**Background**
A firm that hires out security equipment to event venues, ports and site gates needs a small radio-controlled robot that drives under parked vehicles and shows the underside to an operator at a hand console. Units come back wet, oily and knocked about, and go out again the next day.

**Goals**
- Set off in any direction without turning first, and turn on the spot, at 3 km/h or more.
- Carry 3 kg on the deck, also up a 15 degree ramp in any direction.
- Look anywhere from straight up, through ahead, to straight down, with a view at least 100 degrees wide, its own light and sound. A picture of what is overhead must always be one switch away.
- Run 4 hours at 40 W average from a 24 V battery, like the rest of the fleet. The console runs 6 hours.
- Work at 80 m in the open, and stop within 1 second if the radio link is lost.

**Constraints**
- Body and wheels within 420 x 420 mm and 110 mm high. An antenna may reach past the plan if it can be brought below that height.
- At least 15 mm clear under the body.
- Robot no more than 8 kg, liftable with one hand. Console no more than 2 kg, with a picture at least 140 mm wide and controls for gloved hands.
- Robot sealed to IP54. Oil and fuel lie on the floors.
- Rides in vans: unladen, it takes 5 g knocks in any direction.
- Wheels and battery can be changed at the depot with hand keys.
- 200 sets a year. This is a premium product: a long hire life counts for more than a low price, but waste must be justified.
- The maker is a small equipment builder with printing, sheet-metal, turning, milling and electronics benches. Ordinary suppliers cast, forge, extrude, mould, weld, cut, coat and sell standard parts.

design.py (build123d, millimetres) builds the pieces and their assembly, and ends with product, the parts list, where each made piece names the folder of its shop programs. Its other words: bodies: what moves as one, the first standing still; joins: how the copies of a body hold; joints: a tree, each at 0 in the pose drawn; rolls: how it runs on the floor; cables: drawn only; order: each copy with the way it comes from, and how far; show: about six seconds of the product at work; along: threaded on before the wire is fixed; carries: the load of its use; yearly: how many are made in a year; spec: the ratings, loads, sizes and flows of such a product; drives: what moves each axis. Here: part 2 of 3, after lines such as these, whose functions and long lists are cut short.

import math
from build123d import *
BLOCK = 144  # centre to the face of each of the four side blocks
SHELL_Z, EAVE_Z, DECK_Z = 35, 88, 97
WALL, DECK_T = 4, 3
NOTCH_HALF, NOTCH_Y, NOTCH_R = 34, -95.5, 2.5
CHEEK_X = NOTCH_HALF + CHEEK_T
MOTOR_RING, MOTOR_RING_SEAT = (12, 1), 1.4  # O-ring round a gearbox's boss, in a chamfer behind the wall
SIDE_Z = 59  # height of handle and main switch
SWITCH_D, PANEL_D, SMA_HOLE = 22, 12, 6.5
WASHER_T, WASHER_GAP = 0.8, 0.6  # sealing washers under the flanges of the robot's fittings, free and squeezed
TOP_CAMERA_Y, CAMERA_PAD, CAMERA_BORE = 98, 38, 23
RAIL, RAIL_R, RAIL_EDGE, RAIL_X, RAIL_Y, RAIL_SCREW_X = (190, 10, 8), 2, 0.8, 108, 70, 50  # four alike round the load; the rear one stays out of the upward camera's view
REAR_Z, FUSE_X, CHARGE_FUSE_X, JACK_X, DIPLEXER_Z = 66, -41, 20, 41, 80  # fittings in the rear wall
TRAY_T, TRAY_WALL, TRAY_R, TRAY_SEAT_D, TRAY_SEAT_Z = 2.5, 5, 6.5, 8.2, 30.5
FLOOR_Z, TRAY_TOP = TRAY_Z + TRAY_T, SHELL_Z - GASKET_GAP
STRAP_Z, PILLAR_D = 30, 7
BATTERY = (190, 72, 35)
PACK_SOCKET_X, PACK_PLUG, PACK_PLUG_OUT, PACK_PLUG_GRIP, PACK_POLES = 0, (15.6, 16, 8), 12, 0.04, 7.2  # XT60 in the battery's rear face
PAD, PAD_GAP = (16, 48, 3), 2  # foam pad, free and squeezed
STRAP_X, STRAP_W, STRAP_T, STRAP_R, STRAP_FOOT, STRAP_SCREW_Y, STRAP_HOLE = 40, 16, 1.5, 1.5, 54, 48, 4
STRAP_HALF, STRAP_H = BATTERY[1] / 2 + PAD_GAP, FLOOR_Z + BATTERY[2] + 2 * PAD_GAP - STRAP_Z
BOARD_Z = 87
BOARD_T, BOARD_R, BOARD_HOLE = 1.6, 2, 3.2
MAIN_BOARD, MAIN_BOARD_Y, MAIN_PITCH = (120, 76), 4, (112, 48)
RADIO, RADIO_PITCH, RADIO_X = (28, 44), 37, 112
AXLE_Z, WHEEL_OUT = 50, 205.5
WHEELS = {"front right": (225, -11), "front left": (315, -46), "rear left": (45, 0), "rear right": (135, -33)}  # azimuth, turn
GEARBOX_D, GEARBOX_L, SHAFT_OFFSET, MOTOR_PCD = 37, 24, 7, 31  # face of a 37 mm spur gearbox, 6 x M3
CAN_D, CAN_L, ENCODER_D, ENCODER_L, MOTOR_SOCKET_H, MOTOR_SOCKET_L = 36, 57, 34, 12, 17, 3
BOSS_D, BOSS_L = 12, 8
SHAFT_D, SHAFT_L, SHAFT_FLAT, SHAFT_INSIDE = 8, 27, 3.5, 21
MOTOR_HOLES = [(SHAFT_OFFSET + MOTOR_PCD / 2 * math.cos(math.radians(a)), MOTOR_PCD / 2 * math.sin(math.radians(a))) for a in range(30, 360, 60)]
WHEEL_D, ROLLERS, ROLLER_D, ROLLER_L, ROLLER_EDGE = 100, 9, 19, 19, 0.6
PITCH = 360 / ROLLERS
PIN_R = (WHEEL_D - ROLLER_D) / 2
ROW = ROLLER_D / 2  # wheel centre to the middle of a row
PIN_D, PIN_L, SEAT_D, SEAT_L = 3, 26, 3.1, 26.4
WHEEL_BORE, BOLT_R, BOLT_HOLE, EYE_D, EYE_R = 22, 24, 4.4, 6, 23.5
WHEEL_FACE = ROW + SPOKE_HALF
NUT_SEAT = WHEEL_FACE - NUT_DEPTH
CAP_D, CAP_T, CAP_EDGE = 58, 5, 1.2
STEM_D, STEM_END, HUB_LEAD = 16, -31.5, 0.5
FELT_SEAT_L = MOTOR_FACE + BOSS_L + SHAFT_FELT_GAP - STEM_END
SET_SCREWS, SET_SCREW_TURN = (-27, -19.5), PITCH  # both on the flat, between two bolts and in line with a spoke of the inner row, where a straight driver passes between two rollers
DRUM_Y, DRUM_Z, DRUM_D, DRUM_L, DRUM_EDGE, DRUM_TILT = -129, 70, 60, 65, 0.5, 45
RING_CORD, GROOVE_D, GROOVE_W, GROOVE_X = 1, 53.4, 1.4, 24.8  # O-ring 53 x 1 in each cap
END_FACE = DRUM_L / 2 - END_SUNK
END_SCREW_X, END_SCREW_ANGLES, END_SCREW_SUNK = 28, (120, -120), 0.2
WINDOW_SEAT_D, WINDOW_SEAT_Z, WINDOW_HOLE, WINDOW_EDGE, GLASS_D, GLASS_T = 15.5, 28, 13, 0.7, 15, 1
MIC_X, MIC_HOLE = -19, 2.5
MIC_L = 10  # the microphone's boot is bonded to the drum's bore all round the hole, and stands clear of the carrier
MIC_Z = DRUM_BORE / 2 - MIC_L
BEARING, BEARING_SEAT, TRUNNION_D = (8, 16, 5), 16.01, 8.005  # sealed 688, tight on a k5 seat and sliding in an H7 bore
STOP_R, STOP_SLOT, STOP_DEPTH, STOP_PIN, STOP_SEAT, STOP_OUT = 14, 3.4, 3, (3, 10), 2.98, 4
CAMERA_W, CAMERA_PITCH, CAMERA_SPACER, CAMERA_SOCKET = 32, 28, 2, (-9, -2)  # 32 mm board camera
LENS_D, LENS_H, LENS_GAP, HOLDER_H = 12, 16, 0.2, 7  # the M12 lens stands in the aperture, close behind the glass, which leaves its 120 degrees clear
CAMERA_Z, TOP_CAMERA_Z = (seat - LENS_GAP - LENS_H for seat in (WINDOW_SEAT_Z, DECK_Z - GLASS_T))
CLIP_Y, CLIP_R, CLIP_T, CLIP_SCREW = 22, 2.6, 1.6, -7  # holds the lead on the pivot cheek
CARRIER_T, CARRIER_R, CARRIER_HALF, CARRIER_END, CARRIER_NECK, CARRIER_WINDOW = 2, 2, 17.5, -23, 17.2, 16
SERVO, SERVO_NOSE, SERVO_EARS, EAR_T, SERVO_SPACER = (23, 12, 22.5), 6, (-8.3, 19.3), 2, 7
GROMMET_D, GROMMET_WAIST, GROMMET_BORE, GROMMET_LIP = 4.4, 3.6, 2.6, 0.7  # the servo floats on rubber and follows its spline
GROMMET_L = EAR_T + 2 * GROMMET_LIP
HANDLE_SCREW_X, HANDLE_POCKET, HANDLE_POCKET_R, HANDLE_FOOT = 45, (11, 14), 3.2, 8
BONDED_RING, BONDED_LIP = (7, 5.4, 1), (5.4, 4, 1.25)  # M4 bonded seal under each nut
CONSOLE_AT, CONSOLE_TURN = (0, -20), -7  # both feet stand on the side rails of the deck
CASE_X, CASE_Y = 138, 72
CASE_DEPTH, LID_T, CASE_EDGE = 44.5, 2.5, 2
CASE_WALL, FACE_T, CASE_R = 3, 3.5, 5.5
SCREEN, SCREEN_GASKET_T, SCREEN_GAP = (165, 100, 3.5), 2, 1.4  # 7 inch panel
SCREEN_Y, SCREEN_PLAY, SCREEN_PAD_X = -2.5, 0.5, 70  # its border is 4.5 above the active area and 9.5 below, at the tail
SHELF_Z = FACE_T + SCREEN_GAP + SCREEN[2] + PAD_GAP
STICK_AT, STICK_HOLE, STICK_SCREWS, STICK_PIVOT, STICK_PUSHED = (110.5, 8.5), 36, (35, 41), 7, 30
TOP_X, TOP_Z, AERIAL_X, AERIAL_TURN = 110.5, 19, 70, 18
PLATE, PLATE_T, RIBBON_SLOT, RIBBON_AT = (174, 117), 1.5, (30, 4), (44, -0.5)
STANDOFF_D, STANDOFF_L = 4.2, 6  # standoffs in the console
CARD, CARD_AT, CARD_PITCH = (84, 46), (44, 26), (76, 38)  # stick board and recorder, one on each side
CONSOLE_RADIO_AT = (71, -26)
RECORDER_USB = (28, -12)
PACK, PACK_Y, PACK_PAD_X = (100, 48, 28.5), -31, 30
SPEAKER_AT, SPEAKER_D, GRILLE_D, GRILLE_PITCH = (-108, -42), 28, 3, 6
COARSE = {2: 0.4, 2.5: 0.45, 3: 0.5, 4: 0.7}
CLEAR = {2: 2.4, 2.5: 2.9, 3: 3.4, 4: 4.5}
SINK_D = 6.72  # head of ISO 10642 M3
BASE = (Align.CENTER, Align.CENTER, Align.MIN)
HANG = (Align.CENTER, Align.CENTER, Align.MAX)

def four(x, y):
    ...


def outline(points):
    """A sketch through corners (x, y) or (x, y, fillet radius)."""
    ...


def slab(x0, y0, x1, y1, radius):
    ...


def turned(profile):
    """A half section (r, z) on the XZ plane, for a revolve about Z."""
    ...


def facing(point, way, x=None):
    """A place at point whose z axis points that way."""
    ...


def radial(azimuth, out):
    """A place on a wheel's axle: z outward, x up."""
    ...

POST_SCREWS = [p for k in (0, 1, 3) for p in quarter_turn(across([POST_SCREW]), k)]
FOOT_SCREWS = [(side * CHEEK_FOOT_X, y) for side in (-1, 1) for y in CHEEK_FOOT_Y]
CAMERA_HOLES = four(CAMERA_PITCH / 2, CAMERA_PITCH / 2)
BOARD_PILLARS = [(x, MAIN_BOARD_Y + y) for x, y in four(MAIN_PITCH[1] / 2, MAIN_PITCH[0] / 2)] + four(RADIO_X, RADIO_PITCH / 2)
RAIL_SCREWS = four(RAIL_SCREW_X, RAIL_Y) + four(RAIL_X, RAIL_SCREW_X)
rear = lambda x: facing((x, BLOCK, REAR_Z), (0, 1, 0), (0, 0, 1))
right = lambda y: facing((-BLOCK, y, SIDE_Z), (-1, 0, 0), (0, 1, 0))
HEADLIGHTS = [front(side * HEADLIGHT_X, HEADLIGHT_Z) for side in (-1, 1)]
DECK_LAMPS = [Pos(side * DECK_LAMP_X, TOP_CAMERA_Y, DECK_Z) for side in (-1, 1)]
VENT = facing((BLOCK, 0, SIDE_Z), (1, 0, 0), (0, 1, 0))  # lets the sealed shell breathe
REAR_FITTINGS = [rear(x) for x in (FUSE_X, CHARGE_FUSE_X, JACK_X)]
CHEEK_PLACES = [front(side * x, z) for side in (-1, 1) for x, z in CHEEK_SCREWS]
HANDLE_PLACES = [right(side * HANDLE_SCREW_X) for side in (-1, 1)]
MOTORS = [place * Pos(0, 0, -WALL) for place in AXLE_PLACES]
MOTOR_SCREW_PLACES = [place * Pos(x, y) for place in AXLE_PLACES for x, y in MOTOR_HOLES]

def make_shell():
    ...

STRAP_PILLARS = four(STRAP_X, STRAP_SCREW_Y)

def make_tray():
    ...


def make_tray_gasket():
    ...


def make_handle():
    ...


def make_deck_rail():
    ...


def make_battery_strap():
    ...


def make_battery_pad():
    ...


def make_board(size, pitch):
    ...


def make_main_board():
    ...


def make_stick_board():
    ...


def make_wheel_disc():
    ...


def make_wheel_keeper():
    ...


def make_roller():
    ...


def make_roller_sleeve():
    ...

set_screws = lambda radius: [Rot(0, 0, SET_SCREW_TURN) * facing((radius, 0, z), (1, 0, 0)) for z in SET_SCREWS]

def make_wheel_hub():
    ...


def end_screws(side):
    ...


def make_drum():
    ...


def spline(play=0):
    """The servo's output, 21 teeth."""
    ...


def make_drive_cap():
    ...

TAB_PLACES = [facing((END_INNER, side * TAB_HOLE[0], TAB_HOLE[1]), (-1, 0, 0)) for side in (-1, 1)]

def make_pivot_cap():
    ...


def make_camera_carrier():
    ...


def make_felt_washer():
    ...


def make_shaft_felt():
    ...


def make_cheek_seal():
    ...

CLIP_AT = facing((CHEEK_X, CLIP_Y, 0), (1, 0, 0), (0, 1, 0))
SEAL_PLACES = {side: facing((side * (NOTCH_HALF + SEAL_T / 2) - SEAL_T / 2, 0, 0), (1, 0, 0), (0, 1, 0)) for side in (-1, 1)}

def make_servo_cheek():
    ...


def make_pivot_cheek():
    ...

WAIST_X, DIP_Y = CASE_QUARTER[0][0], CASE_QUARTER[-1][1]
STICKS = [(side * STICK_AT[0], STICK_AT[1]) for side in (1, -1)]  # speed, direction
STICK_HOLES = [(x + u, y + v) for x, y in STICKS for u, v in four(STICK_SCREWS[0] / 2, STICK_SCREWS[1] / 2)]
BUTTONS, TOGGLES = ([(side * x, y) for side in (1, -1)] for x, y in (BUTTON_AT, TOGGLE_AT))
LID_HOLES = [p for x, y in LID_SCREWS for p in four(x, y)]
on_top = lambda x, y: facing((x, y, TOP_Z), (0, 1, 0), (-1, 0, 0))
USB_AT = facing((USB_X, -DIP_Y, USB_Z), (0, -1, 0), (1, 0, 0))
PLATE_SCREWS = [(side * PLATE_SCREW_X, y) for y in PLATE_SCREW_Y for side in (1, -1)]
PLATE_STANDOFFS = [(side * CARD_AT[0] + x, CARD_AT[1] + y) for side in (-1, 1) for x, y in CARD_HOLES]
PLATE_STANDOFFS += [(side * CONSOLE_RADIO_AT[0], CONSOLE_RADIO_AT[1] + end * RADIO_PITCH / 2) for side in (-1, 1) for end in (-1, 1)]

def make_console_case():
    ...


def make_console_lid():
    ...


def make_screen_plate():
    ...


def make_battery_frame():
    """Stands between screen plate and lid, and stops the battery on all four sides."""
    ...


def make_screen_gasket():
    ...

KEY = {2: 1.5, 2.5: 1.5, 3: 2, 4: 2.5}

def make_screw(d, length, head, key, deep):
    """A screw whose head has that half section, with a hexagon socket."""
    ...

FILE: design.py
def make_button_screw(d, length):
    across_head, high = {2.5: (4.7, 1.4), 3: (5.7, 1.65), 4: (7.6, 2.2)}[d]
    r = across_head / 2
    return make_screw(d, length, [(d / 2, 0), (r, 0), (r, 0.15 * high), (0.8 * r, 0.7 * high, 0.8 * d), (0.42 * r, high)], KEY[d], 0.55 * high)


def make_cap_screw(d, length):
    r = {2: 3.8, 4: 7}[d] / 2
    return make_screw(d, length, [(d / 2, 0), (r, 0), (r, 0.9 * d), (0.9 * r, d)], 0.75 * d, 0.55 * d)


def make_sunk_screw(length):
    return make_screw(3, length, [(1.5, 1.5 - SINK_D / 2), (SINK_D / 2, 0)], KEY[3], 1.3)


def make_nut(d, flats, high, collar=0):
    """A hexagon nut on z = 0; with a collar it is a nylon-insert nut."""
    with BuildPart() as nut:
        with BuildSketch():
            RegularPolygon(flats / 2, 6, major_radius=False)
        extrude(amount=high)
        if collar:
            with Locations((0, 0, high)):
                Cone(0.47 * flats, 0.4 * flats, collar, align=BASE)
        Hole(d / 2)
    return nut.part


def make_tube(outside, bore, length):
    with BuildPart() as tube:
        Cylinder(outside / 2, length, align=BASE)
        if bore:
            Hole(bore / 2)
    return tube.part


def make_dowel(d, length):
    with BuildPart() as dowel:
        Cylinder(d / 2, length, align=BASE)
        chamfer(dowel.edges().filter_by(GeomType.CIRCLE), 0.1 * d)
    return dowel.part


def make_o_ring(bore, cord):
    with BuildPart() as ring:
        Torus((bore + cord) / 2, cord / 2)
    return ring.part


def make_round(*profile):
    """A bought part that is a plain body of revolution."""
    with BuildPart() as part:
        revolve(turned(profile), Axis.Z)
    return part.part


# ---------------------------------------------------------------- bought units; panel parts have z = 0 on the panel's outer face

MOTOR_L = GEARBOX_L + CAN_L + ENCODER_L


def make_gearmotor():
    can_end = -GEARBOX_L - CAN_L
    with BuildPart() as motor:
        with Locations((SHAFT_OFFSET, 0)):
            add(make_round((0, 0), (GEARBOX_D / 2 - 0.6, 0), (GEARBOX_D / 2, -0.6), (GEARBOX_D / 2, -GEARBOX_L), (CAN_D / 2 - 1.5, -GEARBOX_L), (CAN_D / 2, -GEARBOX_L - 1.5), (CAN_D / 2, can_end + 1),
                           (ENCODER_D / 2, can_end), (ENCODER_D / 2, -MOTOR_L, 2), (0, -MOTOR_L)))
        with Locations((MOTOR_SOCKET_H, 0, -MOTOR_L)):
            Box(5, 14, MOTOR_SOCKET_L, align=HANG)
        add(make_round((0, 0), (BOSS_D / 2 - 0.02, 0), (BOSS_D / 2 - 0.02, BOSS_L - 0.3), (BOSS_D / 2 - 0.3, BOSS_L), (0, BOSS_L)))
        Hole(SHAFT_D / 2 + 0.02, SHAFT_INSIDE + 0.1)
        with Locations(*MOTOR_HOLES):
            Hole(1.5, 6)
    return motor.part


def make_motor_shaft():
    r = SHAFT_D / 2 - 0.01
    with BuildPart() as shaft:
        revolve(turned([(0, -SHAFT_INSIDE), (r, -SHAFT_INSIDE), (r, SHAFT_L - 0.7), (r - 0.7, SHAFT_L), (0, SHAFT_L)]), Axis.Z)
        with Locations((SHAFT_FLAT, 0, BOSS_L + 3)):
            Box(SHAFT_D, SHAFT_D, SHAFT_L, align=(Align.MIN, Align.CENTER, Align.MIN), mode=Mode.SUBTRACT)
    return shaft.part


def make_servo():
    with BuildPart() as servo:
        extrude(slab(-SERVO_NOSE, -SERVO[1] / 2, SERVO[0] - SERVO_NOSE, SERVO[1] / 2, 1), -SERVO[2])
        extrude(Plane.XY.offset(GROMMET_LIP - SERVO_SPACER) * slab(SERVO_EARS[0] - 2.4, -SERVO[1] / 2, SERVO_EARS[1] + 2.4, SERVO[1] / 2, 1), EAR_T)
        Cylinder(5.9, 4.5, align=BASE)
        with Locations((0, 0, 4.5)):
            Hole(2.03, 4)
        with Locations((0, 0, 0.5)):
            Cylinder(4.1, 2.2, align=BASE, mode=Mode.SUBTRACT)
        with Locations(*[(x, 0, 0) for x in SERVO_EARS]):
            Hole(GROMMET_WAIST / 2)
    return servo.part


def make_servo_grommet():
    r, waist, bore, lip = GROMMET_D / 2, GROMMET_WAIST / 2, GROMMET_BORE / 2, GROMMET_LIP
    return make_round((bore, 0), (r, 0), (r, lip), (waist, lip), (waist, lip + EAR_T), (r, lip + EAR_T), (r, GROMMET_L), (bore, GROMMET_L))


def make_servo_spacer():
    """Its sleeve runs through the grommet and takes the screw's force."""
    return make_round((1.05, 0), (GROMMET_BORE / 2, 0), (GROMMET_BORE / 2, GROMMET_L), (GROMMET_D / 2, GROMMET_L), (GROMMET_D / 2, SERVO_SPACER), (1.05, SERVO_SPACER))


def make_servo_output():
    with BuildPart() as output:
        with Locations((0, 0, 0.6)):
            Cylinder(2, 4, align=BASE)
            Cylinder(4, 2, align=BASE)
        extrude(Plane.XY.offset(4.6) * outline(spline()), 5.4)
    return output.part


def make_camera():
    """Board, lens holder, and the sockets of its lead and of the microphone."""
    x, y = CAMERA_SOCKET
    with BuildPart() as camera:
        Box(CAMERA_W, CAMERA_W, BOARD_T, align=HANG)
        extrude(slab(-7.4, -7.4, 7.4, 7.4, 1.5), HOLDER_H)
        Cylinder(LENS_D / 2, HOLDER_H, align=BASE, mode=Mode.SUBTRACT)
        with Locations((x, y - 2, -BOARD_T), (x + 2, y - 8, -BOARD_T)):
            Box(6, 4, 2.9, align=HANG)
        with Locations(*CAMERA_HOLES):
            Hole(1.15)
    return camera.part


def make_camera_lens():
    return make_round((0, 2), (LENS_D / 2, 2), (LENS_D / 2, LENS_H), (4.6, LENS_H), (4.2, LENS_H - 1), (2.5, LENS_H - 0.3, 4), (0, LENS_H - 0.2))


def make_cable_clip():
    with BuildPart() as clip:
        with BuildSketch(Plane.YZ):
            Rectangle(3.5 - CLIP_SCREW, CLIP_T, align=(Align.MAX, Align.MIN))
            with Locations((0, CLIP_R)):
                Circle(CLIP_R)
                Circle(1, mode=Mode.SUBTRACT)
        extrude(amount=4, both=True)
        with Locations((0, CLIP_SCREW)):
            Hole(CLEAR[3] / 2)
    return clip.part


def make_lamp(high):
    """Threaded stem and head; a seam parts the head from its bezel."""
    seam = [(10, high / 2 - 0.2), (9.7, high / 2), (10, high / 2 + 0.2)]
    return make_round((0, -12), (5.5, -12), (6, -11.5), (6, WASHER_GAP), (8.2, WASHER_GAP), (8.2, 0), (10, 0), *seam, (10, high - 0.8), (9.2, high), (8.6, high), (8.6, high - 1.5), (0, high - 1.5))


def make_vent():
    with BuildPart() as vent:
        Cylinder(PANEL_D / 2, 8, align=HANG)
        with BuildSketch():
            RegularPolygon(8, 6, major_radius=False)
        extrude(amount=3)
        Cylinder(7, 5, align=BASE)
    return vent.part


def make_lugged(profile, lugs, pitch):
    """A panel part with solder lugs, 4 long, under its body."""
    with BuildPart() as part:
        revolve(turned(profile), Axis.Z)
        with Locations((0, 0, profile[0][1])):
            with GridLocations(pitch, 0, lugs, 1):
                Box(0.8, 2.8, 4, align=HANG)
    return part.part


def make_main_switch():
    # The outer lugs are its contact, the inner two its lamp
    return make_lugged([(0, -28), (9.5, -28), (9.5, -15), (SWITCH_D / 2, -15), (SWITCH_D / 2, 0), (12.5, 0), (12.5, 0.8), (11.3, 2), (11, 2), (11, 0.5), (0, 0.5)], 4, 4)


def make_console_switch():
    # Two lugs are its contact, the other three its lamp's cathode and its red and green anodes
    return make_lugged([(0, -13), (4.5, -13), (4.5, -11), (8, -11), (8, 0), (9, 0), (9, 0.7), (8, 1.7), (6.2, 1.7), (6.2, 0.2), (0, 0.2)], 5, 1.8)


def make_fuse_holder():
    return make_lugged([(0, -24), (5, -24), (5, -11), (PANEL_D / 2, -11), (PANEL_D / 2, 0), (7.5, 0), (7.5, 2.5), (6, 2.5), (6, 9, 1), (0, 9)], 2, 6)


def make_charge_socket():
    """5.5 x 2.1 barrel socket; its flange squeezes the ring of the cap, which is its seal."""
    return make_lugged([(0, -11), (5, -11), (5, -9), (PANEL_D / 2, -9), (PANEL_D / 2, 0.8), (6.8, 0.8), (6.8, 2.6), (6.2, 3.2), (2.85, 3.2), (2.85, -6), (1, -6), (1, 0), (0, 0)], 2, 3)


def make_keyed_socket():
    """Two sunk contact sleeves and a keyway; no barrel plug goes in."""
    with BuildPart() as socket:
        add(make_lugged([(0, -11), (5, -11), (5, -9), (PANEL_D / 2, -9), (PANEL_D / 2, 0), (7.5, 0), (7.5, 2), (PANEL_D / 2, 2), (PANEL_D / 2, 7), (0, 7)], 2, 3))
        with BuildSketch(Plane.XY.offset(7)):
            Circle(5)
            Circle(4, mode=Mode.SUBTRACT)
            with GridLocations(3, 0, 2, 1):
                Circle(0.6)
            with Locations((0, 3.6)):
                Rectangle(1.6, 1.6)
        extrude(amount=-6, mode=Mode.SUBTRACT)
    return socket.part


def make_keyed_cap():
    grip = PANEL_D / 2 - 0.1
    return make_round((grip, 2), (7.5, 2), (7.5, 8.5, 1), (0, 8.5), (0, 7), (grip, 7))


def make_usb_socket():
    with BuildPart() as socket:
        add(make_round((0, -14), (4.5, -14), (4.5, -10), (PANEL_D / 2, -10), (PANEL_D / 2, 0), (7.5, 0), (7.5, 1), (7, 1.5), (0, 1.5)))
        with BuildSketch(Plane.XY.offset(1.5)):
            SlotOverall(8.4, 2.6)
            Rectangle(6.7, 0.7, mode=Mode.SUBTRACT)
        extrude(amount=-6.2, mode=Mode.SUBTRACT)
    return socket.part


def make_socket_cap():
    with BuildPart() as cap:
        Cylinder(8.2, 1, align=BASE)
        with BuildSketch(Plane.XZ):
            with Locations((8, 3.1)):
                SlotOverall(15, 6.2)
                SlotOverall(12.6, 4, mode=Mode.SUBTRACT)
                Rectangle(16, 8, align=(Align.MAX, Align.CENTER), mode=Mode.SUBTRACT)
            with Locations((4, 5.1), (6.5, 0)):
                Rectangle(4, 1.1, align=(Align.MIN, Align.MIN))
        extrude(amount=3, both=True)
        Hole(PANEL_D / 2 + 0.05, 1.1)
        with Locations((0, 0, 4.4)):
            Cylinder(6.5, 1.8, align=BASE)
            Cylinder(2.85, 3.6, align=HANG)
        with Locations((-6, -1.5, 5.1)):
            Cylinder(3.8, 1.1, align=BASE)
    return cap.part


def make_lamp_button():
    with BuildPart() as button:
        add(make_lugged([(0, -11), (4, -11), (4, 0), (4.6, 0), (4.6, 2.4), (4.2, 2.8), (3.3, 2.8), (3.3, 5, 0.6), (0, 5)], 2, 3))
        with BuildSketch():
            RegularPolygon(5.2, 12)
        extrude(amount=1.8)
    return button.part


def make_toggle():
    with BuildPart() as toggle:
        revolve(turned([(0, -FACE_T), (3, -FACE_T), (3, 3.2), (2, 3.2), (2, 2), (1, 2), (1.5, 12, 1.2), (0, 12.3)]), Axis.Z)
        with Locations((0, 0, -FACE_T)):
            Box(8, 13, 9, align=HANG)
        with Locations((0, 0, -FACE_T - 9)):
            with GridLocations(0, 4.5, 1, 3):
                Box(2, 0.8, 4, align=HANG)
    return toggle.part


GIMBAL_DEPTH = 27


def make_gimbal():
    """z = 0 on the console's face, z toward the hand."""
    with BuildPart() as gimbal:
        extrude(Plane.XY.offset(-FACE_T) * slab(-20.5, -24, 20.5, 24, 3), FACE_T - GIMBAL_DEPTH)
        with Locations((0, 0, -FACE_T)):
            Cylinder(STICK_HOLE / 2 - 0.2, FACE_T - 0.3, align=BASE)
        extrude(slab(-12, -9.5, 12, 9.5, 1), -5, mode=Mode.SUBTRACT)
        with Locations((0, 0, -STICK_PIVOT - 3)):
            Cylinder(9.5, 23, rotation=(0, 90, 0))
        extrude(slab(-7, -7.5, 7, 7.5, 1), -4.5, mode=Mode.SUBTRACT)
        with Locations((-9.3, 0, -2)):  # screw head on the cradle
            Cylinder(1.9, 2, align=BASE, mode=Mode.SUBTRACT)
            Cylinder(1.6, 1, align=BASE)
        with Locations((0, 0, -STICK_PIVOT)):
            Sphere(6.05, mode=Mode.SUBTRACT)
        with Locations(*[(x, y, -FACE_T) for x, y in four(STICK_SCREWS[0] / 2, STICK_SCREWS[1] / 2)]):
            Hole(1.5, 8)
    return gimbal.part


def make_stick():
    """About its pivot: ball and rod."""
    with BuildPart() as stick:
        Sphere(6)
        Cylinder(1.8, 13, align=BASE)
    return stick.part


def make_stick_tip():
    ribs = [p for z in (13, 15.4, 17.8, 20.2) for p in ((3.5, z), (4.3, z + 0.5), (4.3, z + 1.6), (3.5, z + 2.1))]
    with BuildPart() as tip:
        revolve(turned([(0, 13), *ribs, (4.3, 23), (4.3, 25), (3, 24.3), (1.3, 24.3), (1.3, 23), (0, 23)]), Axis.Z)
        with Locations((0, 0, 24.4)):
            with PolarLocations(3.8, 8):
                Box(2, 1.2, 1, align=BASE, mode=Mode.SUBTRACT)
    return tip.part


SMA_D, SMA_L, SMA_TAIL, SMA_FLANGE = 6.35, 11.6, 4, 11  # 1/4-36


def make_antenna_socket():
    """z = 0 on the panel's inner face."""
    with BuildPart() as socket:
        revolve(turned([(0, -SMA_TAIL), (1.8, -SMA_TAIL), (1.8, 0), (SMA_D / 2, 0), (SMA_D / 2, SMA_L), (0, SMA_L)]), Axis.Z)
        with BuildSketch():
            RegularPolygon(SMA_FLANGE / 2, 6, major_radius=False)
        extrude(amount=-2)
    return socket.part


ELBOW_Z, STUB_L = 15, 44


def make_stub_plug():
    """z = 0 at the mouth of the coupling nut, 5 below the socket's end."""
    with BuildPart() as plug:
        revolve(turned([(SMA_D / 2, 0), (4.3, 0), (4.3, 6.5), (2.6, 7.5), (2.6, ELBOW_Z), (0, ELBOW_Z), (0, 5), (SMA_D / 2, 5)]), Axis.Z)
        with Locations((0, 0, ELBOW_Z)):
            Box(7, 6.5, 6.5)
    return plug.part


def make_stub_antenna():
    with BuildPart() as rod:
        revolve(outline([(3.5, 0), (3.5, 3.9, 1), (STUB_L, 3.9, 2.5), (STUB_L, 0)]), Axis.X)
    return rod.part


KNUCKLE_Z, ROD_L = 19, 132


def make_rod_plug():
    """Coupling nut, and the tongue and pin of the knuckle."""
    with BuildPart() as plug:
        revolve(turned([(SMA_D / 2, 0), (5, 0), (5, 10), (4.4, 11), (4.4, KNUCKLE_Z - 6), (0, KNUCKLE_Z - 6), (0, 5), (SMA_D / 2, 5)]), Axis.Z)
        with Locations((0, 0, KNUCKLE_Z)):
            Box(8, 3, 6, align=HANG)
            Cylinder(4, 3, rotation=(90, 0, 0))
            Cylinder(1, 9, rotation=(90, 0, 0))
    return plug.part


def make_rod_antenna():
    """About its knuckle."""
    with BuildPart() as rod:
        revolve(outline([(-4.8, 0), (-4.8, 4.8, 4), (25, 4.8), (28, 4.2), (ROD_L, 3.2, 2), (ROD_L, 0)]), Axis.X)
        Box(10, 3.1, 10, mode=Mode.SUBTRACT)
        Cylinder(1.02, 10, rotation=(90, 0, 0), mode=Mode.SUBTRACT)
    return rod.part


DIPLEXER = (24, 10, 4)


def make_diplexer():
    with BuildPart() as diplexer:
        with BuildSketch():
            RectangleRounded(*DIPLEXER[:2], 1)
        extrude(amount=DIPLEXER[2] - 1.5)
        with GridLocations(8, 0, 3, 1):
            Cylinder(1.5, DIPLEXER[2], align=BASE)
    return diplexer.part


def make_pack(size):
    with BuildPart() as pack:
        Box(*size, align=BASE)
        fillet(pack.edges().filter_by(Axis.X), 3)
    return pack.part


PACK_PLUG_AT = Pos(PACK_SOCKET_X, BATTERY[1] / 2 + PACK_PLUG_OUT - PACK_PLUG[1] / 2, BATTERY[2] / 2)


def make_battery():
    with BuildPart() as battery:
        add(make_pack(BATTERY))
        with Locations((PACK_SOCKET_X, BATTERY[1] / 2, BATTERY[2] / 2)):
            Box(PACK_PLUG[0] + 3, 6, PACK_PLUG[2] + 3)
        with Locations(PACK_PLUG_AT):
            add(make_battery_plug(PACK_PLUG_GRIP), mode=Mode.SUBTRACT)
    return battery.part


def make_battery_plug(less=0):
    """Two bevelled edges let it in one way only."""
    with BuildPart() as plug:
        Box(PACK_PLUG[0] - less, PACK_PLUG[1], PACK_PLUG[2] - less)
        chamfer(plug.edges().filter_by(Axis.Y).group_by(Axis.X)[0], 2.5)
    return plug.part


RADIO_TOP = BOARD_T + 5


def make_radio(fins=0):
    """A radio module: board, shield can, a row of sockets along +x and the antenna jack."""
    with BuildPart() as radio:
        extrude(slab(-RADIO[0] / 2, -RADIO[1] / 2, RADIO[0] / 2, RADIO[1] / 2, 2), BOARD_T)
        with Locations((-3.5, 0)):
            Box(17, 28, RADIO_TOP - 2, align=BASE)
            if fins:
                with GridLocations(4, 0, 5, 1):
                    Box(1, 28, RADIO_TOP + fins, align=BASE)
        with Locations((10, -11), (10, 0), (10, 11)):
            Box(4.5, 9, RADIO_TOP, align=BASE)
        with Locations((-9, 18)):
            Cylinder(2, RADIO_TOP, align=BASE)
        with GridLocations(0, RADIO_PITCH, 1, 2):
            Hole(1.7)
    return radio.part


def make_recorder():
    with BuildPart() as recorder:
        add(make_board(CARD, CARD_PITCH))
        with Locations((4, 3)):
            Box(16, 16, BOARD_T + 2, align=BASE)
        with Locations((28, 2)):
            Box(15, 14, BOARD_T + 2, align=BASE)
        with Locations((-22, -17), (-22, 17)):
            Box(11, 4.5, RADIO_TOP, align=BASE)
        with Locations((0, -19)):
            Box(28, 5, BOARD_T + 2.5, align=BASE)
        with Locations(RECORDER_USB):
            Box(10, 4.5, RADIO_TOP, align=BASE)
    return recorder.part


def make_screen():
    with BuildPart() as screen:
        Box(*SCREEN, align=BASE)
    return screen.part


# ---------------------------------------------------------------- places

FLIP = Rot(180, 0, 0)
HANDLE_SEATS = [place * Pos(0, 0, -WALL) * FLIP for place in HANDLE_PLACES]  # inside the wall
RAILS = [Pos(0, side * RAIL_Y, DECK_Z) for side in (-1, 1)] + [Pos(side * RAIL_X, 0, DECK_Z) * Rot(0, 0, 90) for side in (-1, 1)]
SHAFTS = [place * Rot(0, 0, turn + SET_SCREW_TURN) for place, (_, turn) in zip(MOTORS, WHEELS.values())]
HUBS = [radial(azimuth, WHEEL_OUT) * Rot(0, 0, turn) for azimuth, turn in WHEELS.values()]
ROWS = [hub * row * Pos(0, 0, ROW) for hub in HUBS for row in (Pos(), Rot(0, 0, 60) * FLIP)]  # outer, inner
ROLLER_PLACES = [row * Rot(0, 0, PITCH * k) * Pos(PIN_R, 0, 0) * Rot(90, 0, 0) for row in ROWS for k in range(ROLLERS)]
bolts = lambda first, z: [hub * Rot(0, 0, first + 120 * k) * Pos(BOLT_R, 0, z) for hub in HUBS for k in range(3)]
HEAD = Pos(0, DRUM_Y, DRUM_Z)
DRUM = HEAD * Rot(DRUM_TILT, 0, 0)
on_axis = lambda side, x: HEAD * facing((side * x, 0, 0), (side, 0, 0))
SERVO_AT = HEAD * facing((-CHEEK_X, 0, 0), (1, 0, 0), (0, 1, 0))
CAMERAS = [DRUM * Pos(0, 0, CAMERA_Z), Pos(0, TOP_CAMERA_Y, TOP_CAMERA_Z) * Rot(0, 0, -90)]
MAIN = facing((0, MAIN_BOARD_Y, BOARD_Z), (0, 0, -1), (0, -1, 0))
BATTERY_AT = Pos(0, 0, FLOOR_Z + PAD_GAP)
RECEIVER, TRANSMITTER = (facing((side * RADIO_X, 0, BOARD_Z), (0, 0, -1), (-side, 0, 0)) for side in (-1, 1))
CONSOLE = Pos(*CONSOLE_AT, DECK_Z + RAIL[2] + CASE_Y) * Rot(0, 0, CONSOLE_TURN) * facing((0, 0, 0), (0, 1, 0), (-1, 0, 0))
on_face = lambda x, y: CONSOLE * facing((x, y, 0), (0, 0, -1), (-1, 0, 0))
GIMBALS = [on_face(*p) for p in STICKS]
STICK_PLACES = [place * Pos(0, 0, -STICK_PIVOT) * Rot(-tilt, 0, 0) for place, tilt in zip(GIMBALS, (STICK_PUSHED, 0))]
MAIN_SWITCH_AT = right(0) * Pos(0, 0, WASHER_GAP)
FUSE_AT, CHARGE_FUSE_AT, KEYED_AT = (place * Pos(0, 0, WASHER_GAP) * Rot(0, 0, 90) for place in REAR_FITTINGS)
CONSOLE_SWITCH = CONSOLE * on_top(TOP_X, CASE_Y)
CONSOLE_JACK, CONSOLE_USB = CONSOLE * on_top(-TOP_X, CASE_Y), CONSOLE * USB_AT
AERIALS = [rear(0), *[CONSOLE * on_top(side * AERIAL_X, DIP_Y) for side in (1, -1)]]
SMA_PLACES = [place * Pos(0, 0, -wall) for place, wall in zip(AERIALS, (WALL + WASHER_GAP, CASE_WALL, CASE_WALL))]
STUBS = [place * Pos(0, 0, SMA_L - 5) * Rot(0, 0, turn) for place, turn in zip(SMA_PLACES[1:], (-90, -90 - AERIAL_TURN))]
ROD_PLUG = SMA_PLACES[0] * Pos(0, 0, SMA_L - 5)
KNUCKLE = ROD_PLUG * Pos(0, 0, KNUCKLE_Z)
CARD_Z, PLATE_TOP = SHELF_Z + STANDOFF_L, SHELF_Z + PLATE_T
STICK_BOARD, RECORDER = (CONSOLE * Pos(side * CARD_AT[0], CARD_AT[1], CARD_Z) for side in (-1, 1))
CONSOLE_RADIOS = [CONSOLE * Pos(side * CONSOLE_RADIO_AT[0], CONSOLE_RADIO_AT[1], CARD_Z) for side in (1, -1)]  # control, video
PACK_Z = (PLATE_TOP + CASE_DEPTH - PACK[2]) / 2
PADS = [Pos(side * STRAP_X, 0, z) for z in (FLOOR_Z, STRAP_Z + STRAP_H - PAD[2]) for side in (-1, 1)]
PADS += [CONSOLE * Pos(side * PACK_PAD_X, PACK_Y, z) for z in (PLATE_TOP, CASE_DEPTH - PAD[2]) for side in (-1, 1)]
PADS += [facing((x, y, FLOOR_Z + PAD_GAP + BATTERY[2] / 2), (0, y, 0), (0, 0, 1)) for x, y in four(STRAP_X, BATTERY[1] / 2)]
PADS += [facing((side * BATTERY[0] / 2, 0, FLOOR_Z + PAD_GAP + PAD[0] / 2), (side, 0, 0), (0, 0, 1)) for side in (-1, 1)]

if __name__ == "__main__":
    disc, keeper, roller, sleeve, pin, hub = make_wheel_disc(), make_wheel_keeper(), make_roller(), make_roller_sleeve(), make_dowel(PIN_D, PIN_L), make_wheel_hub()
    motor, shaft, camera, glass, felt, strap, pad = make_gearmotor(), make_motor_shaft(), make_camera(), make_tube(GLASS_D, 0, GLASS_T), make_felt_washer(), make_battery_strap(), make_battery_pad()
    m4_10, m4_40, m3_6, m3_8, m25_8 = (make_button_screw(*size) for size in ((4, 10), (4, 40), (3, 6), (3, 8), (2.5, 8)))
    set_screw, handle_screw, row_bolt, camera_screw, servo_screw = (make_cap_screw(*size) for size in ((4, 10), (4, 20), (4, 30), (2, 8), (2, 10)))
    m4_nut, panel_nut, button_nut, toggle_nut, sma_nut = make_nut(4, 7, 3.2, 1.8), make_nut(PANEL_D, 14, 2.5), make_nut(8, 10, 2), make_nut(6, 8, 1.6), make_nut(SMA_D, 8, 1.8)
    outer_ring, inner_ring, spacer = make_tube(BEARING[1], 11, BEARING[2]), make_tube(10.6, BEARING[0], BEARING[2]), make_servo_spacer()
    standoff, sunk, long_sunk, panel_seal = make_tube(STANDOFF_D, 3, STANDOFF_L), make_sunk_screw(8), make_sunk_screw(10), make_tube(15, PANEL_D, WASHER_T)
    rail, rail_screw = make_deck_rail(), make_sunk_screw(12)
    motor_ring, shaft_felt, cheek_seal, drum_ring = make_o_ring(*MOTOR_RING), make_shaft_felt(), make_cheek_seal(), make_o_ring(GROOVE_D, RING_CORD)
    bonded_ring, bonded_lip, grommet, camera_lens, camera_spacer = make_tube(*BONDED_RING), make_tube(*BONDED_LIP), make_servo_grommet(), make_camera_lens(), make_tube(4, 2.2, CAMERA_SPACER)
    headlight, deck_lamp, lens, fuse_holder, sma = make_lamp(6.5), make_lamp(3), make_tube(17.2, 0, 1.5), make_fuse_holder(), make_antenna_socket()
    stub_plug, stub, radio, gimbal, stick, tip, button, toggle = make_stub_plug(), make_stub_antenna(), make_radio(), make_gimbal(), make_stick(), make_stick_tip(), make_lamp_button(), make_toggle()
    assembly = Compound(children=[
        Pos() * make_shell(),  # Shell-1
        Pos() * make_tray(),  # Tray-1
        Pos(0, 0, TRAY_TOP) * make_tray_gasket(),  # Tray gasket-1
        *[Pos(x, y, TRAY_SEAT_Z) * FLIP * m4_10 for x, y in POST_SCREWS + FOOT_SCREWS],  # Tray screw
        facing((-BLOCK, 0, SIDE_Z), (0, 0, 1), (0, 1, 0)) * make_handle(),  # Handle-1
        *[place * Pos(0, 0, HANDLE_FOOT) * handle_screw for place in HANDLE_PLACES],  # Handle screw
        *[place * bonded_ring for place in HANDLE_SEATS],  # Handle seal ring
        *[place * bonded_lip for place in HANDLE_SEATS],  # Handle seal
        *[place * Pos(0, 0, BONDED_RING[2]) * m4_nut for place in HANDLE_SEATS],  # Handle nut
        *[place * rail for place in RAILS],  # Deck rail
        *[Pos(x, y, DECK_Z + RAIL[2]) * rail_screw for x, y in RAIL_SCREWS],  # Rail screw
        *[place * motor for place in MOTORS],  # Gearmotor
        *[place * Pos(0, 0, MOTOR_RING[1] / 2) * motor_ring for place in MOTORS],  # Motor O-ring
        *[place * shaft for place in SHAFTS],  # Gearmotor shaft
        *[place * m3_8 for place in MOTOR_SCREW_PLACES],  # Motor screw, thread lock
        *[place * hub for place in HUBS],  # Wheel hub
        *[place * Pos(0, 0, STEM_END + FELT_SEAT_L) * FLIP * shaft_felt for place in HUBS],  # Shaft felt
        *[place * screw * set_screw for place in HUBS for screw in set_screws(SHAFT_FLAT + 10)],  # Hub screw, thread lock
        *[place * disc for place in ROWS],  # Wheel disc
        *[place * keeper for place in ROWS],  # Wheel keeper
        *[place * roller for place in ROLLER_PLACES],  # Roller
        *[place * sleeve for place in ROLLER_PLACES],  # Roller sleeve
        *[place * Pos(0, 0, -PIN_L / 2) * pin for place in ROLLER_PLACES],  # Roller pin
        *[place * row_bolt for place in bolts(60, NUT_SEAT)],  # Row bolt
        *[place * m4_40 for place in bolts(0, WHEEL_FACE + CAP_T)],  # Cap bolt
        *[place * FLIP * m4_nut for place in bolts(60, -NUT_SEAT) + bolts(0, -NUT_SEAT)],  # Wheel nut
        DRUM * make_drum(),  # Drum-1
        DRUM * make_drive_cap(),  # Drive cap-1
        DRUM * make_pivot_cap(),  # Pivot cap-1
        *[on_axis(side, GROOVE_X) * drum_ring for side in (-1, 1)],  # Drum O-ring
        *[DRUM * place * Pos(0, 0, -END_SCREW_SUNK) * sunk for place in end_screws(-1) + end_screws(1)],  # Drum screw
        DRUM * make_camera_carrier(),  # Camera carrier-1

        *[DRUM * place * Pos(0, 0, CARRIER_T) * m3_6 for place in TAB_PLACES],  # Carrier screw
        *[place * camera for place in CAMERAS],  # Camera
        *[place * camera_lens for place in CAMERAS],  # Camera lens
        *[place * Pos(x, y) * camera_spacer for place in CAMERAS for x, y in CAMERA_HOLES],  # Camera spacer
        *[place * Pos(x, y, -BOARD_T) * FLIP * camera_screw for place in CAMERAS for x, y in CAMERA_HOLES],  # Camera screw
        DRUM * Pos(MIC_X, 0, MIC_Z) * make_round((0, 0), (4, 0), (4, MIC_L), (1.5, MIC_L), (1.5, MIC_L - 2), (0, MIC_L - 2)),  # Microphone-1
        *[place * glass for place in (DRUM * Pos(0, 0, WINDOW_SEAT_Z), Pos(0, TOP_CAMERA_Y, DECK_Z - GLASS_T))],  # Camera window
        *[on_axis(side, END_FACE) * felt for side in (-1, 1)],  # Felt washer
        *[on_axis(side, NOTCH_HALF) * inner_ring for side in (-1, 1)],  # Bearing inner ring
        *[on_axis(side, NOTCH_HALF) * outer_ring for side in (-1, 1)],  # Bearing outer ring
        HEAD * make_servo_cheek(),  # Servo cheek-1
        HEAD * make_pivot_cheek(),  # Pivot cheek-1
        *[HEAD * place * cheek_seal for place in SEAL_PLACES.values()],  # Cheek seal
        HEAD * CLIP_AT * make_cable_clip(),  # Cable clip-1
        HEAD * CLIP_AT * Pos(0, CLIP_SCREW, CLIP_T) * m3_6,  # Clip screw-1
        HEAD * facing((NOTCH_HALF - STOP_OUT, STOP_R, 0), (1, 0, 0)) * make_dowel(*STOP_PIN),  # Stop pin-1
        *[place * m25_8 for place in CHEEK_PLACES],  # Cheek screw, thread lock
        SERVO_AT * make_servo(),  # Tilt servo-1
        SERVO_AT * Rot(0, 0, DRUM_TILT) * make_servo_output(),  # Tilt servo output-1
        *[SERVO_AT * Pos(x, 0, -SERVO_SPACER) * spacer for x in SERVO_EARS],  # Servo spacer
        *[SERVO_AT * Pos(x, 0, -SERVO_SPACER) * grommet for x in SERVO_EARS],  # Servo grommet
        *[SERVO_AT * Pos(x, 0, -SERVO_SPACER) * FLIP * servo_screw for x in SERVO_EARS],  # Servo screw
        *[place * headlight for place in HEADLIGHTS],  # Headlight
        *[place * Pos(0, 0, 5) * lens for place in HEADLIGHTS],  # Headlight lens
        *[place * deck_lamp for place in DECK_LAMPS],  # Deck lamp
        *[place * Pos(0, 0, 1.5) * lens for place in DECK_LAMPS],  # Deck lamp lens
        MAIN_SWITCH_AT * make_main_switch(),  # Main switch-1
        right(0) * make_tube(25, SWITCH_D, WASHER_T),  # Main switch seal-1
        MAIN_SWITCH_AT * Pos(0, 0, 0.5) * make_tube(22, 0, 1.8),  # Main switch button-1
        right(0) * Pos(0, 0, -WALL) * FLIP * make_nut(SWITCH_D, 25, 3),  # Main switch nut-1
        FUSE_AT * fuse_holder,  # Fuse holder-1
        CHARGE_FUSE_AT * fuse_holder,  # Charge fuse holder-1
        KEYED_AT * make_keyed_socket(),  # Keyed charge socket-1
        KEYED_AT * make_keyed_cap(),  # Keyed socket cap-1
        VENT * Pos(0, 0, WASHER_GAP) * make_vent(),  # Vent plug-1
        *[place * panel_seal for place in [*HEADLIGHTS, *DECK_LAMPS, *REAR_FITTINGS, VENT]],  # Panel seal
        CONSOLE_JACK * make_charge_socket(),  # Charge socket-1
        CONSOLE_JACK * make_socket_cap(),  # Socket cap-1
        CONSOLE_USB * make_usb_socket(),  # USB socket-1
        *[place * Pos(0, 0, -wall) * FLIP * panel_nut for place, wall in zip([*REAR_FITTINGS, CONSOLE_JACK, CONSOLE_USB], 3 * [WALL] + 2 * [CASE_WALL])],  # Panel nut
        *[place * sma for place in SMA_PLACES],  # Antenna socket
        SMA_PLACES[0] * make_tube(SMA_FLANGE, SMA_D, WASHER_T),  # Antenna socket seal-1
        *[place * sma_nut for place in AERIALS],  # Antenna socket nut
        ROD_PLUG * make_rod_plug(),  # Rod antenna plug-1
        KNUCKLE * make_rod_antenna(),  # Rod antenna-1
        facing((0, BLOCK - WALL, DIPLEXER_Z), (0, -1, 0), (1, 0, 0)) * make_diplexer(),  # Diplexer-1
        *[place * stub_plug for place in STUBS],  # Stub antenna plug
        *[place * Pos(0, 0, ELBOW_Z) * stub for place in STUBS],  # Stub antenna
        BATTERY_AT * make_battery(),  # Battery-1
        BATTERY_AT * PACK_PLUG_AT * make_battery_plug(),  # Battery plug-1
        *[place * pad for place in PADS],  # Battery pad
        *[Pos(side * STRAP_X, 0, STRAP_Z) * Rot(0, 0, 90) * strap for side in (-1, 1)],  # Battery strap
        *[Pos(x, y, STRAP_Z + STRAP_T) * m3_6 for x, y in STRAP_PILLARS],  # Strap screw
        MAIN * make_main_board(),  # Main board-1
        RECEIVER * radio,  # Control receiver-1
        TRANSMITTER * make_radio(fins=6),  # Video transmitter-1
        *[Pos(x, y, BOARD_Z - BOARD_T) * FLIP * m3_6 for x, y in BOARD_PILLARS],  # Board screw
        CONSOLE * make_console_case(),  # Console case-1
        CONSOLE * Pos(0, 0, CASE_DEPTH) * make_console_lid(),  # Console lid-1
        *[CONSOLE * Pos(x, y, CASE_DEPTH + LID_T) * m25_8 for x, y in LID_HOLES],  # Lid screw
        CONSOLE * Pos(0, 0, FACE_T) * make_screen_gasket(),  # Screen gasket-1
        CONSOLE * Pos(0, SCREEN_Y, FACE_T + SCREEN_GAP) * make_screen(),  # Screen-1
        *[CONSOLE * Pos(side * SCREEN_PAD_X, SCREEN_Y, SHELF_Z - PAD[2]) * pad for side in (-1, 1)],  # Screen pad
        CONSOLE * Pos(0, 0, SHELF_Z) * make_screen_plate(),  # Screen plate-1
        *[CONSOLE * Pos(x, y, PLATE_TOP) * m3_6 for x, y in PLATE_SCREWS],  # Plate screw, thread lock
        *[CONSOLE * Pos(x, y, SHELF_Z) * standoff for x, y in PLATE_STANDOFFS],  # Plate standoff
        STICK_BOARD * make_stick_board(),  # Stick board-1
        RECORDER * make_recorder(),  # Recorder board-1
        CONSOLE_RADIOS[0] * radio,  # Control transmitter-1
        CONSOLE_RADIOS[1] * radio,  # Video receiver-1
        *[CONSOLE * Pos(x, y, CARD_Z + BOARD_T) * m3_6 for x, y in PLATE_STANDOFFS],  # Board screw
        CONSOLE * Pos(0, PACK_Y, PACK_Z) * make_pack(PACK),  # Console battery-1
        CONSOLE * Pos(0, PACK_Y, PLATE_TOP) * make_battery_frame(),  # Battery frame-1
        CONSOLE * Pos(*SPEAKER_AT, CASE_DEPTH) * make_round((0, -6), (7, -6), (7, -3.5), (SPEAKER_D / 2, -2.5), (SPEAKER_D / 2, 0), (11.5, 0), (5, -1.5), (0, -1)),  # Speaker-1
        *[place * gimbal for place in GIMBALS],  # Gimbal
        *[place * stick for place in STICK_PLACES],  # Stick
        *[place * tip for place in STICK_PLACES],  # Stick tip
        *[on_face(x, y) * long_sunk for x, y in STICK_HOLES],  # Gimbal screw
        *[on_face(x, y) * button for x, y in BUTTONS],  # Lamp button
        *[on_face(x, y) * Pos(0, 0, -FACE_T) * FLIP * button_nut for x, y in BUTTONS],  # Lamp button nut
        *[on_face(x, y) * toggle for x, y in TOGGLES],  # Toggle switch
        *[on_face(x, y) * toggle_nut for x, y in TOGGLES],  # Toggle nut
        CONSOLE_SWITCH * Rot(0, 0, 90) * make_console_switch(),  # Console switch-1
        CONSOLE_SWITCH * Pos(0, 0, 0.2) * make_tube(12.4, 0, 1.5),  # Console switch button-1
        CONSOLE_SWITCH * Pos(0, 0, -CASE_WALL) * FLIP * Rot(0, 0, 30) * make_nut(16, 18, 2.5),  # Console switch nut-1
    ])


# ---------------------------------------------------------------- product

def names(piece, first, count=1):
    return [f"{piece}-{k + 1}" for k in range(first, first + count)]


def every(piece, count):
    return names(piece, 0, count)


def spot(place, x=0, y=0, z=0):
    return [round(v, 3) for v in (place * Pos(x, y, z)).position]


def way(place, x=0, y=0, z=1):
    return [round(v, 6) for v in (place * Pos(x, y, z)).position - place.position]


def thread(male, d, pitch, start, end):
    return {"male": male, "d": d, "pitch": pitch, "from": list(start), "to": list(end)}


def holes(size, places, depth):
    return [thread(False, size, COARSE[size], spot(place), spot(place, z=-depth)) for place in places]


def made(folder, material, finish, **more):
    return {"folder": folder, "material": material, "finish": finish, **more}


def bought(name, finish, material, grams, *threads):
    return {"bought": name, "finish": finish, "material": material, "grams": grams, **({"threads": list(threads)} if threads else {})}


def standard(name, finish="stainless steel"):
    return {"bought": name, "finish": finish}


def outside(d, pitch, start, end):
    return thread(True, d, pitch, (0, 0, start), (0, 0, end))


def thin_nut(size, d, pitch, high, grams, finish="nickel"):
    return bought(f"panel nut {size}", finish, "brass", grams, thread(False, d, pitch, (0, 0, 0), (0, 0, high)))


BAR, SHEET, BLACK, SMA_PITCH = "aluminium 6061-T6", "aluminium 5052-H32", "#1b1c1e anodised aluminium", 25.4 / 36
DARK_STEEL = "#26272a stainless steel"
GEARMOTOR = "geared DC motor 24 V 20 W, 37 mm, 30:1, 200 rpm, 0.9 N m, 8 mm shaft in two sealed ball bearings, with Hall encoder and suppression capacitors"
TILT_SERVO = "metal-gear micro servo 5 V, 250:1, 0.3 N m, 270 degrees, with potentiometer"
LAMP, FLAT_LAMP = "LED lamp 12 V 1.5 W, M12, IP67, with lead", "flat LED lamp 12 V 1.5 W, M12, IP67, with lead"
MAIN_SWITCH, PACK_SWITCH = "latching push switch 22 mm, 24 V 15 A, IP65, lit green from 12 V on two lugs of its own", "latching push switch 16 mm, 12 V 3 A, lit red or green, common cathode, no built-in resistor"
GIMBAL, JACK, STUB = "radio-control stick gimbal with potentiometers, centring springs and friction brake", "panel socket 5.5 x 2.1, M12, 5 A, with rubber cap", "right-angle SMA stub antenna"
ROD, BONDED = "hinged dual-band SMA rod antenna, 135 mm, with detent", "bonded seal M4, steel ring with rubber lip"
KEYED = "keyed two-pole panel socket, M12, 5 A, IP65, with sunk female contacts and rubber cap"
sma_mouth = thread(False, SMA_D, SMA_PITCH, (0, 0, 0), (0, 0, 5))

PIECES = {
    "Shell": made("shell", BAR, BLACK),
    "Tray": made("tray", BAR, BLACK),
    "Tray gasket": made("tray_gasket", "foam", "black foam"),
    "Handle": made("handle", BAR, BLACK),
    "Deck rail": made("deck_rail", BAR, BLACK),
    "Wheel hub": made("wheel_hub", BAR, "#17408c anodised aluminium"),
    "Shaft felt": made("shaft_felt", "felt", "light grey felt"),
    "Wheel disc": made("wheel_disc", "PA6-GF30", "#4b4d50 plastic"),
    "Wheel keeper": made("wheel_keeper", "PA6-GF30", "#4b4d50 plastic"),
    "Roller": made("roller", "rubber NBR", "black rubber"),
    "Roller sleeve": made("roller_sleeve", "brass C360", "brass"),
    "Drum": made("drum", BAR, BLACK),
    "Drive cap": made("drive_cap", BAR, BLACK),
    "Pivot cap": made("pivot_cap", BAR, BLACK),
    "Camera carrier": made("camera_carrier", SHEET, "aluminium"),
    "Felt washer": made("felt_washer", "felt", "dark grey felt"),
    "Servo cheek": made("servo_cheek", BAR, BLACK),
    "Pivot cheek": made("pivot_cheek", BAR, BLACK),
    "Cheek seal": made("cheek_seal", "foam", "black foam"),
    "Battery strap": made("battery_strap", SHEET, "aluminium"),
    "Battery pad": made("battery_pad", "foam", "dark grey foam"),
    "Main board": made("main_board", "FR4", "green plastic"),
    "Console case": made("console_case", BAR, BLACK),
    "Console lid": made("console_lid", SHEET, BLACK),
    "Screen plate": made("screen_plate", SHEET, "aluminium"),
    "Screen gasket": made("screen_gasket", "foam", "black foam"),
    "Screen pad": made("battery_pad", "foam", "dark grey foam"),
    "Battery frame": made("battery_frame", "PA12", "dark grey plastic"),
    "Stick board": made("stick_board", "FR4", "green plastic"),
    # Every screw in a tapped hole of the robot, and each lamp, is set with thread lock, which also seals the screws in the walls.
    "Tray screw": standard("ISO7380 M4x10"),
    "Handle screw": standard("ISO4762 M4x20", DARK_STEEL),
    "Handle nut": standard("ISO10511 M4"),
    "Rail screw": standard("ISO10642 M3x12", DARK_STEEL),
    "Motor screw, thread lock": standard("ISO7380 M3x8"),
    "Hub screw, thread lock": standard("ISO4762 M4x10", DARK_STEEL),
    "Roller pin": standard("ISO2338 3x26"),
    "Row bolt": standard("ISO4762 M4x30"),
    "Cap bolt": standard("ISO7380 M4x40"),
    "Wheel nut": standard("ISO10511 M4"),
    "Drum screw": standard("ISO10642 M3x8", DARK_STEEL),
    "Carrier screw": standard("ISO7380 M3x6"),
    "Camera screw": standard("ISO4762 M2x8"),
    "Bearing inner ring": standard("BEARING 688", "steel"),
    "Bearing outer ring": standard("BEARING 688", "steel"),
    "Stop pin": standard("ISO2338 3x10"),
    "Cheek screw, thread lock": standard("ISO7380 M2.5x8"),
    "Servo screw": standard("ISO4762 M2x10"),
    "Clip screw": standard("ISO7380 M3x6"),
    "Strap screw": standard("ISO7380 M3x6"),
    "Plate standoff": standard("STANDOFF M3x6"),
    "Board screw": standard("ISO7380 M3x6"),
    "Plate screw, thread lock": standard("ISO7380 M3x6"),
    "Lid screw": standard("ISO7380 M2.5x8", DARK_STEEL),
    "Gimbal screw": standard("ISO10642 M3x10", DARK_STEEL),
    "Gearmotor": bought(GEARMOTOR, "zinc steel", "steel", 320, *holes(3, [Pos(x, y) for x, y in MOTOR_HOLES], 6)),
    "Gearmotor shaft": bought(GEARMOTOR, "steel", "steel", 18),
    "Tilt servo": bought(TILT_SERVO, "black plastic", "PA6-GF30", 15),
    "Tilt servo output": bought(TILT_SERVO, "steel", "steel", 1),
    "Servo spacer": bought("shoulder spacer M2, 4.4 and 2.6 x 7", "brass", "brass", 0.4),
    "Servo grommet": bought("rubber servo grommet 4.4 x 2.6 x 3.4", "black rubber", "rubber NBR", 0.03),
    "Cable clip": bought("nylon P-clip for a 2 mm lead", "black plastic", "PA6", 0.3),
    "Motor O-ring": bought("O-ring 12 x 1 NBR", "black rubber", "rubber NBR", 0.04),
    "Drum O-ring": bought("O-ring 53 x 1 EPDM", "black rubber", "rubber EPDM", 0.15),
    "Camera": bought("board camera 32 x 32, 1080p, with M12 lens holder, 12 V 1 W", "black plastic", "FR4", 9, thread(False, LENS_D, 0.5, (0, 0, 0), (0, 0, HOLDER_H))),
    "Camera lens": bought("M12 lens, 120 degrees", "black plastic", "glass", 5, outside(LENS_D, 0.5, 2, LENS_H - 3)),
    "Camera spacer": bought("nylon spacer 4 x 2.2 x 2", "white plastic", "PA6", 0.02),
    "Microphone": bought("waterproof electret microphone in a rubber boot 8 x 10", "black rubber", "rubber", 1),
    "Camera window": bought("glass disc 15 x 1", "clear", "glass", 0.5),
    "Headlight": bought(LAMP, BLACK, "aluminium", 9, outside(PANEL_D, 1, 0, -12)),
    "Headlight lens": bought(LAMP, "white plastic", "PC", 0.5),
    "Deck lamp": bought(FLAT_LAMP, BLACK, "aluminium", 7, outside(PANEL_D, 1, 0, -12)),
    "Deck lamp lens": bought(FLAT_LAMP, "white plastic", "PC", 0.5),
    "Main switch": bought(MAIN_SWITCH, "stainless steel", "stainless steel", 26, outside(SWITCH_D, 1, 0, -15)),
    "Main switch button": bought(MAIN_SWITCH, "#3ee8a0 plastic", "PC", 1),
    "Main switch nut": thin_nut("M22x1", SWITCH_D, 1, 3, 4),
    "Fuse holder": bought("panel fuse holder M12, IP65, with fuse 5 x 20, 10 A slow", "black plastic", "PBT-GF30", 7, outside(PANEL_D, 1, 0, -11)),
    "Charge fuse holder": bought("panel fuse holder M12, IP65, with fuse 5 x 20, 4 A", "black plastic", "PBT-GF30", 7, outside(PANEL_D, 1, 0, -11)),
    "Keyed charge socket": bought(KEYED, "nickel", "brass", 9, outside(PANEL_D, 1, 0, -9)),
    "Keyed socket cap": bought(KEYED, "black rubber", "silicone", 1),
    "Vent plug": bought("membrane vent plug M12x1, IP67", "black plastic", "PA6", 2, outside(PANEL_D, 1, 0, -8)),
    "USB socket": bought("USB-C panel socket, M12, with lead", "black plastic", "PBT-GF30", 5, outside(PANEL_D, 1, 0, -10)),
    "Charge socket": bought(JACK, "nickel", "brass", 7, outside(PANEL_D, 1, 0, -9)),
    "Socket cap": bought(JACK, "#c4161c rubber", "silicone", 1),
    "Panel nut": thin_nut("M12x1", PANEL_D, 1, 2.5, 1.1),
    "Antenna socket": bought("SMA bulkhead socket with coaxial lead", "gold", "brass", 4, outside(SMA_D, SMA_PITCH, 0, SMA_L)),
    "Antenna socket seal": bought("sealing washer 11 x 6.35 x 0.8", "black rubber", "rubber EPDM", 0.06),
    "Panel seal": bought("sealing washer 15 x 12 x 0.8", "black rubber", "rubber EPDM", 0.06),
    "Main switch seal": bought("sealing washer 25 x 22 x 0.8", "black rubber", "rubber EPDM", 0.1),
    "Handle seal ring": bought(BONDED, "zinc steel", "steel", 0.12),
    "Handle seal": bought(BONDED, "black rubber", "rubber NBR", 0.02),
    "Antenna socket nut": thin_nut("1/4-36", SMA_D, SMA_PITCH, 1.8, 0.35, "gold"),
    "Rod antenna plug": bought(ROD, "black plastic", "acetal", 4, sma_mouth),
    "Rod antenna": bought(ROD, "black plastic", "TPE", 8),
    "Diplexer": bought("diplexer 2.4 and 5.8 GHz with three coaxial jacks, self-adhesive", "#1d5a34 plastic", "FR4", 2),
    "Stub antenna plug": bought(STUB, "gold", "brass", 4, sma_mouth),
    "Stub antenna": bought(STUB, "black plastic", "TPE", 2),
    # The packs go by their nominal names: six cells give 22.2 V (25.2 full), three give 11.1 V
    "Battery": bought("lithium polymer battery 24 V 8 Ah with protection board, thermistor and XT60 socket", "#2a5db0 plastic", "PVC", 1080),
    "Battery plug": bought("XT60 cable plug, 30 A", "#e0b020 plastic", "PA6", 4),
    "Console battery": bought("lithium polymer battery 12 V 5 Ah with protection board and thermistor", "#2a5db0 plastic", "PVC", 310),
    "Control receiver": bought("radio-control receiver module 5 V 0.3 W with failsafe", "#1d5a34 plastic", "FR4", 10),
    "Video transmitter": bought("video transmitter module 12 V 3 W, two camera inputs, with heat sink", "aluminium", "aluminium", 22),
    "Control transmitter": bought("radio-control transmitter module 5 V 0.6 W", "#1d5a34 plastic", "FR4", 10),
    "Video receiver": bought("video receiver module 5 V 1 W", "#1d5a34 plastic", "FR4", 10),
    "Recorder board": bought("video recorder and display driver board 12 V 2 W with memory card and USB port", "#1d5a34 plastic", "FR4", 28),
    "Screen": bought("7 inch LCD panel 1024 x 600, 2.5 W", "#4a5274 plastic", "glass", 135),
    "Speaker": bought("speaker 28 mm, 8 ohm 1 W, with adhesive ring", "black plastic", "ABS", 6),
    "Gimbal": bought(GIMBAL, "black plastic", "ABS", 32, *holes(3, [Pos(x, y, -FACE_T) for x, y in four(STICK_SCREWS[0] / 2, STICK_SCREWS[1] / 2)], 8)),
    "Stick": bought(GIMBAL, "black plastic", "acetal", 2),
    "Stick tip": bought(GIMBAL, "aluminium", "aluminium", 2),
    "Lamp button": bought("metal push button 8 mm", "chrome", "brass", 4, outside(8, 0.75, 0, -11)),
    "Lamp button nut": thin_nut("M8x0.75", 8, 0.75, 2, 0.6),
    "Toggle switch": bought("miniature toggle switch, on-off-on", "chrome", "brass", 4, outside(6, 0.75, -FACE_T, 3.2)),
    "Toggle nut": thin_nut("M6x0.75", 6, 0.75, 1.6, 0.35),
    "Console switch": bought(PACK_SWITCH, "stainless steel", "stainless steel", 10, outside(16, 1, 0, -11)),
    "Console switch button": bought(PACK_SWITCH, "#b9a3a3 plastic", "PC", 0.5),
    "Console switch nut": thin_nut("M16x1", 16, 1, 2.5, 1.6),
}

PER_WHEEL = 2 * ROLLERS
WHEEL_NAMES = [f"{name} wheel" for name in WHEELS]
ROLLER_NAMES = [f"{name} roller {k + 1}" for name in WHEELS for k in range(PER_WHEEL)]
BODIES = {
    "frame": ["Shell-1"],
    **{wheel: [copy for piece, count in (("Gearmotor shaft", 1), ("Wheel hub", 1), ("Shaft felt", 1), ("Hub screw, thread lock", 2), ("Wheel disc", 2), ("Wheel keeper", 2), ("Roller pin", PER_WHEEL), ("Row bolt", 3), ("Cap bolt", 3), ("Wheel nut", 3))
               for copy in names(piece, w * count, count)] + names("Wheel nut", 12 + 3 * w, 3) for w, wheel in enumerate(WHEEL_NAMES)},
    **{name: names("Roller", k) + names("Roller sleeve", k) for k, name in enumerate(ROLLER_NAMES)},
    "drum": ["Drum-1", "Drive cap-1", "Pivot cap-1", "Camera carrier-1", "Camera-1", "Camera lens-1", "Microphone-1", "Camera window-1", "Tilt servo output-1",
             *every("Drum screw", 4), *every("Carrier screw", 2), *every("Camera screw", 4), *every("Camera spacer", 4), *every("Bearing inner ring", 2), *every("Felt washer", 2), *every("Drum O-ring", 2)],
    "antenna": ["Rod antenna-1"],
    "console": ["Console case-1", "Console lid-1", "Screen gasket-1", "Screen-1", "Screen plate-1", "Stick board-1", "Recorder board-1", "Control transmitter-1", "Video receiver-1", "Console battery-1", "Speaker-1",
                "Console switch-1", "Console switch button-1", "Console switch nut-1", "Charge socket-1", "Socket cap-1", "USB socket-1", "Battery frame-1", *names("Panel nut", 3, 2), *every("Screen pad", 2),
                *every("Lid screw", 8), *every("Plate screw, thread lock", 4), *every("Plate standoff", 12),
                *names("Board screw", 8, 12), *names("Battery pad", 4, 4), *every("Gimbal screw", 8), *names("Antenna socket", 1, 2), *names("Antenna socket nut", 1, 2), *every("Stub antenna plug", 2), *every("Stub antenna", 2),
                *[copy for piece in ("Gimbal", "Lamp button", "Lamp button nut", "Toggle switch", "Toggle nut") for copy in every(piece, 2)]],
    "speed stick": ["Stick-1", "Stick tip-1"],
    "direction stick": ["Stick-2", "Stick tip-2"],
}
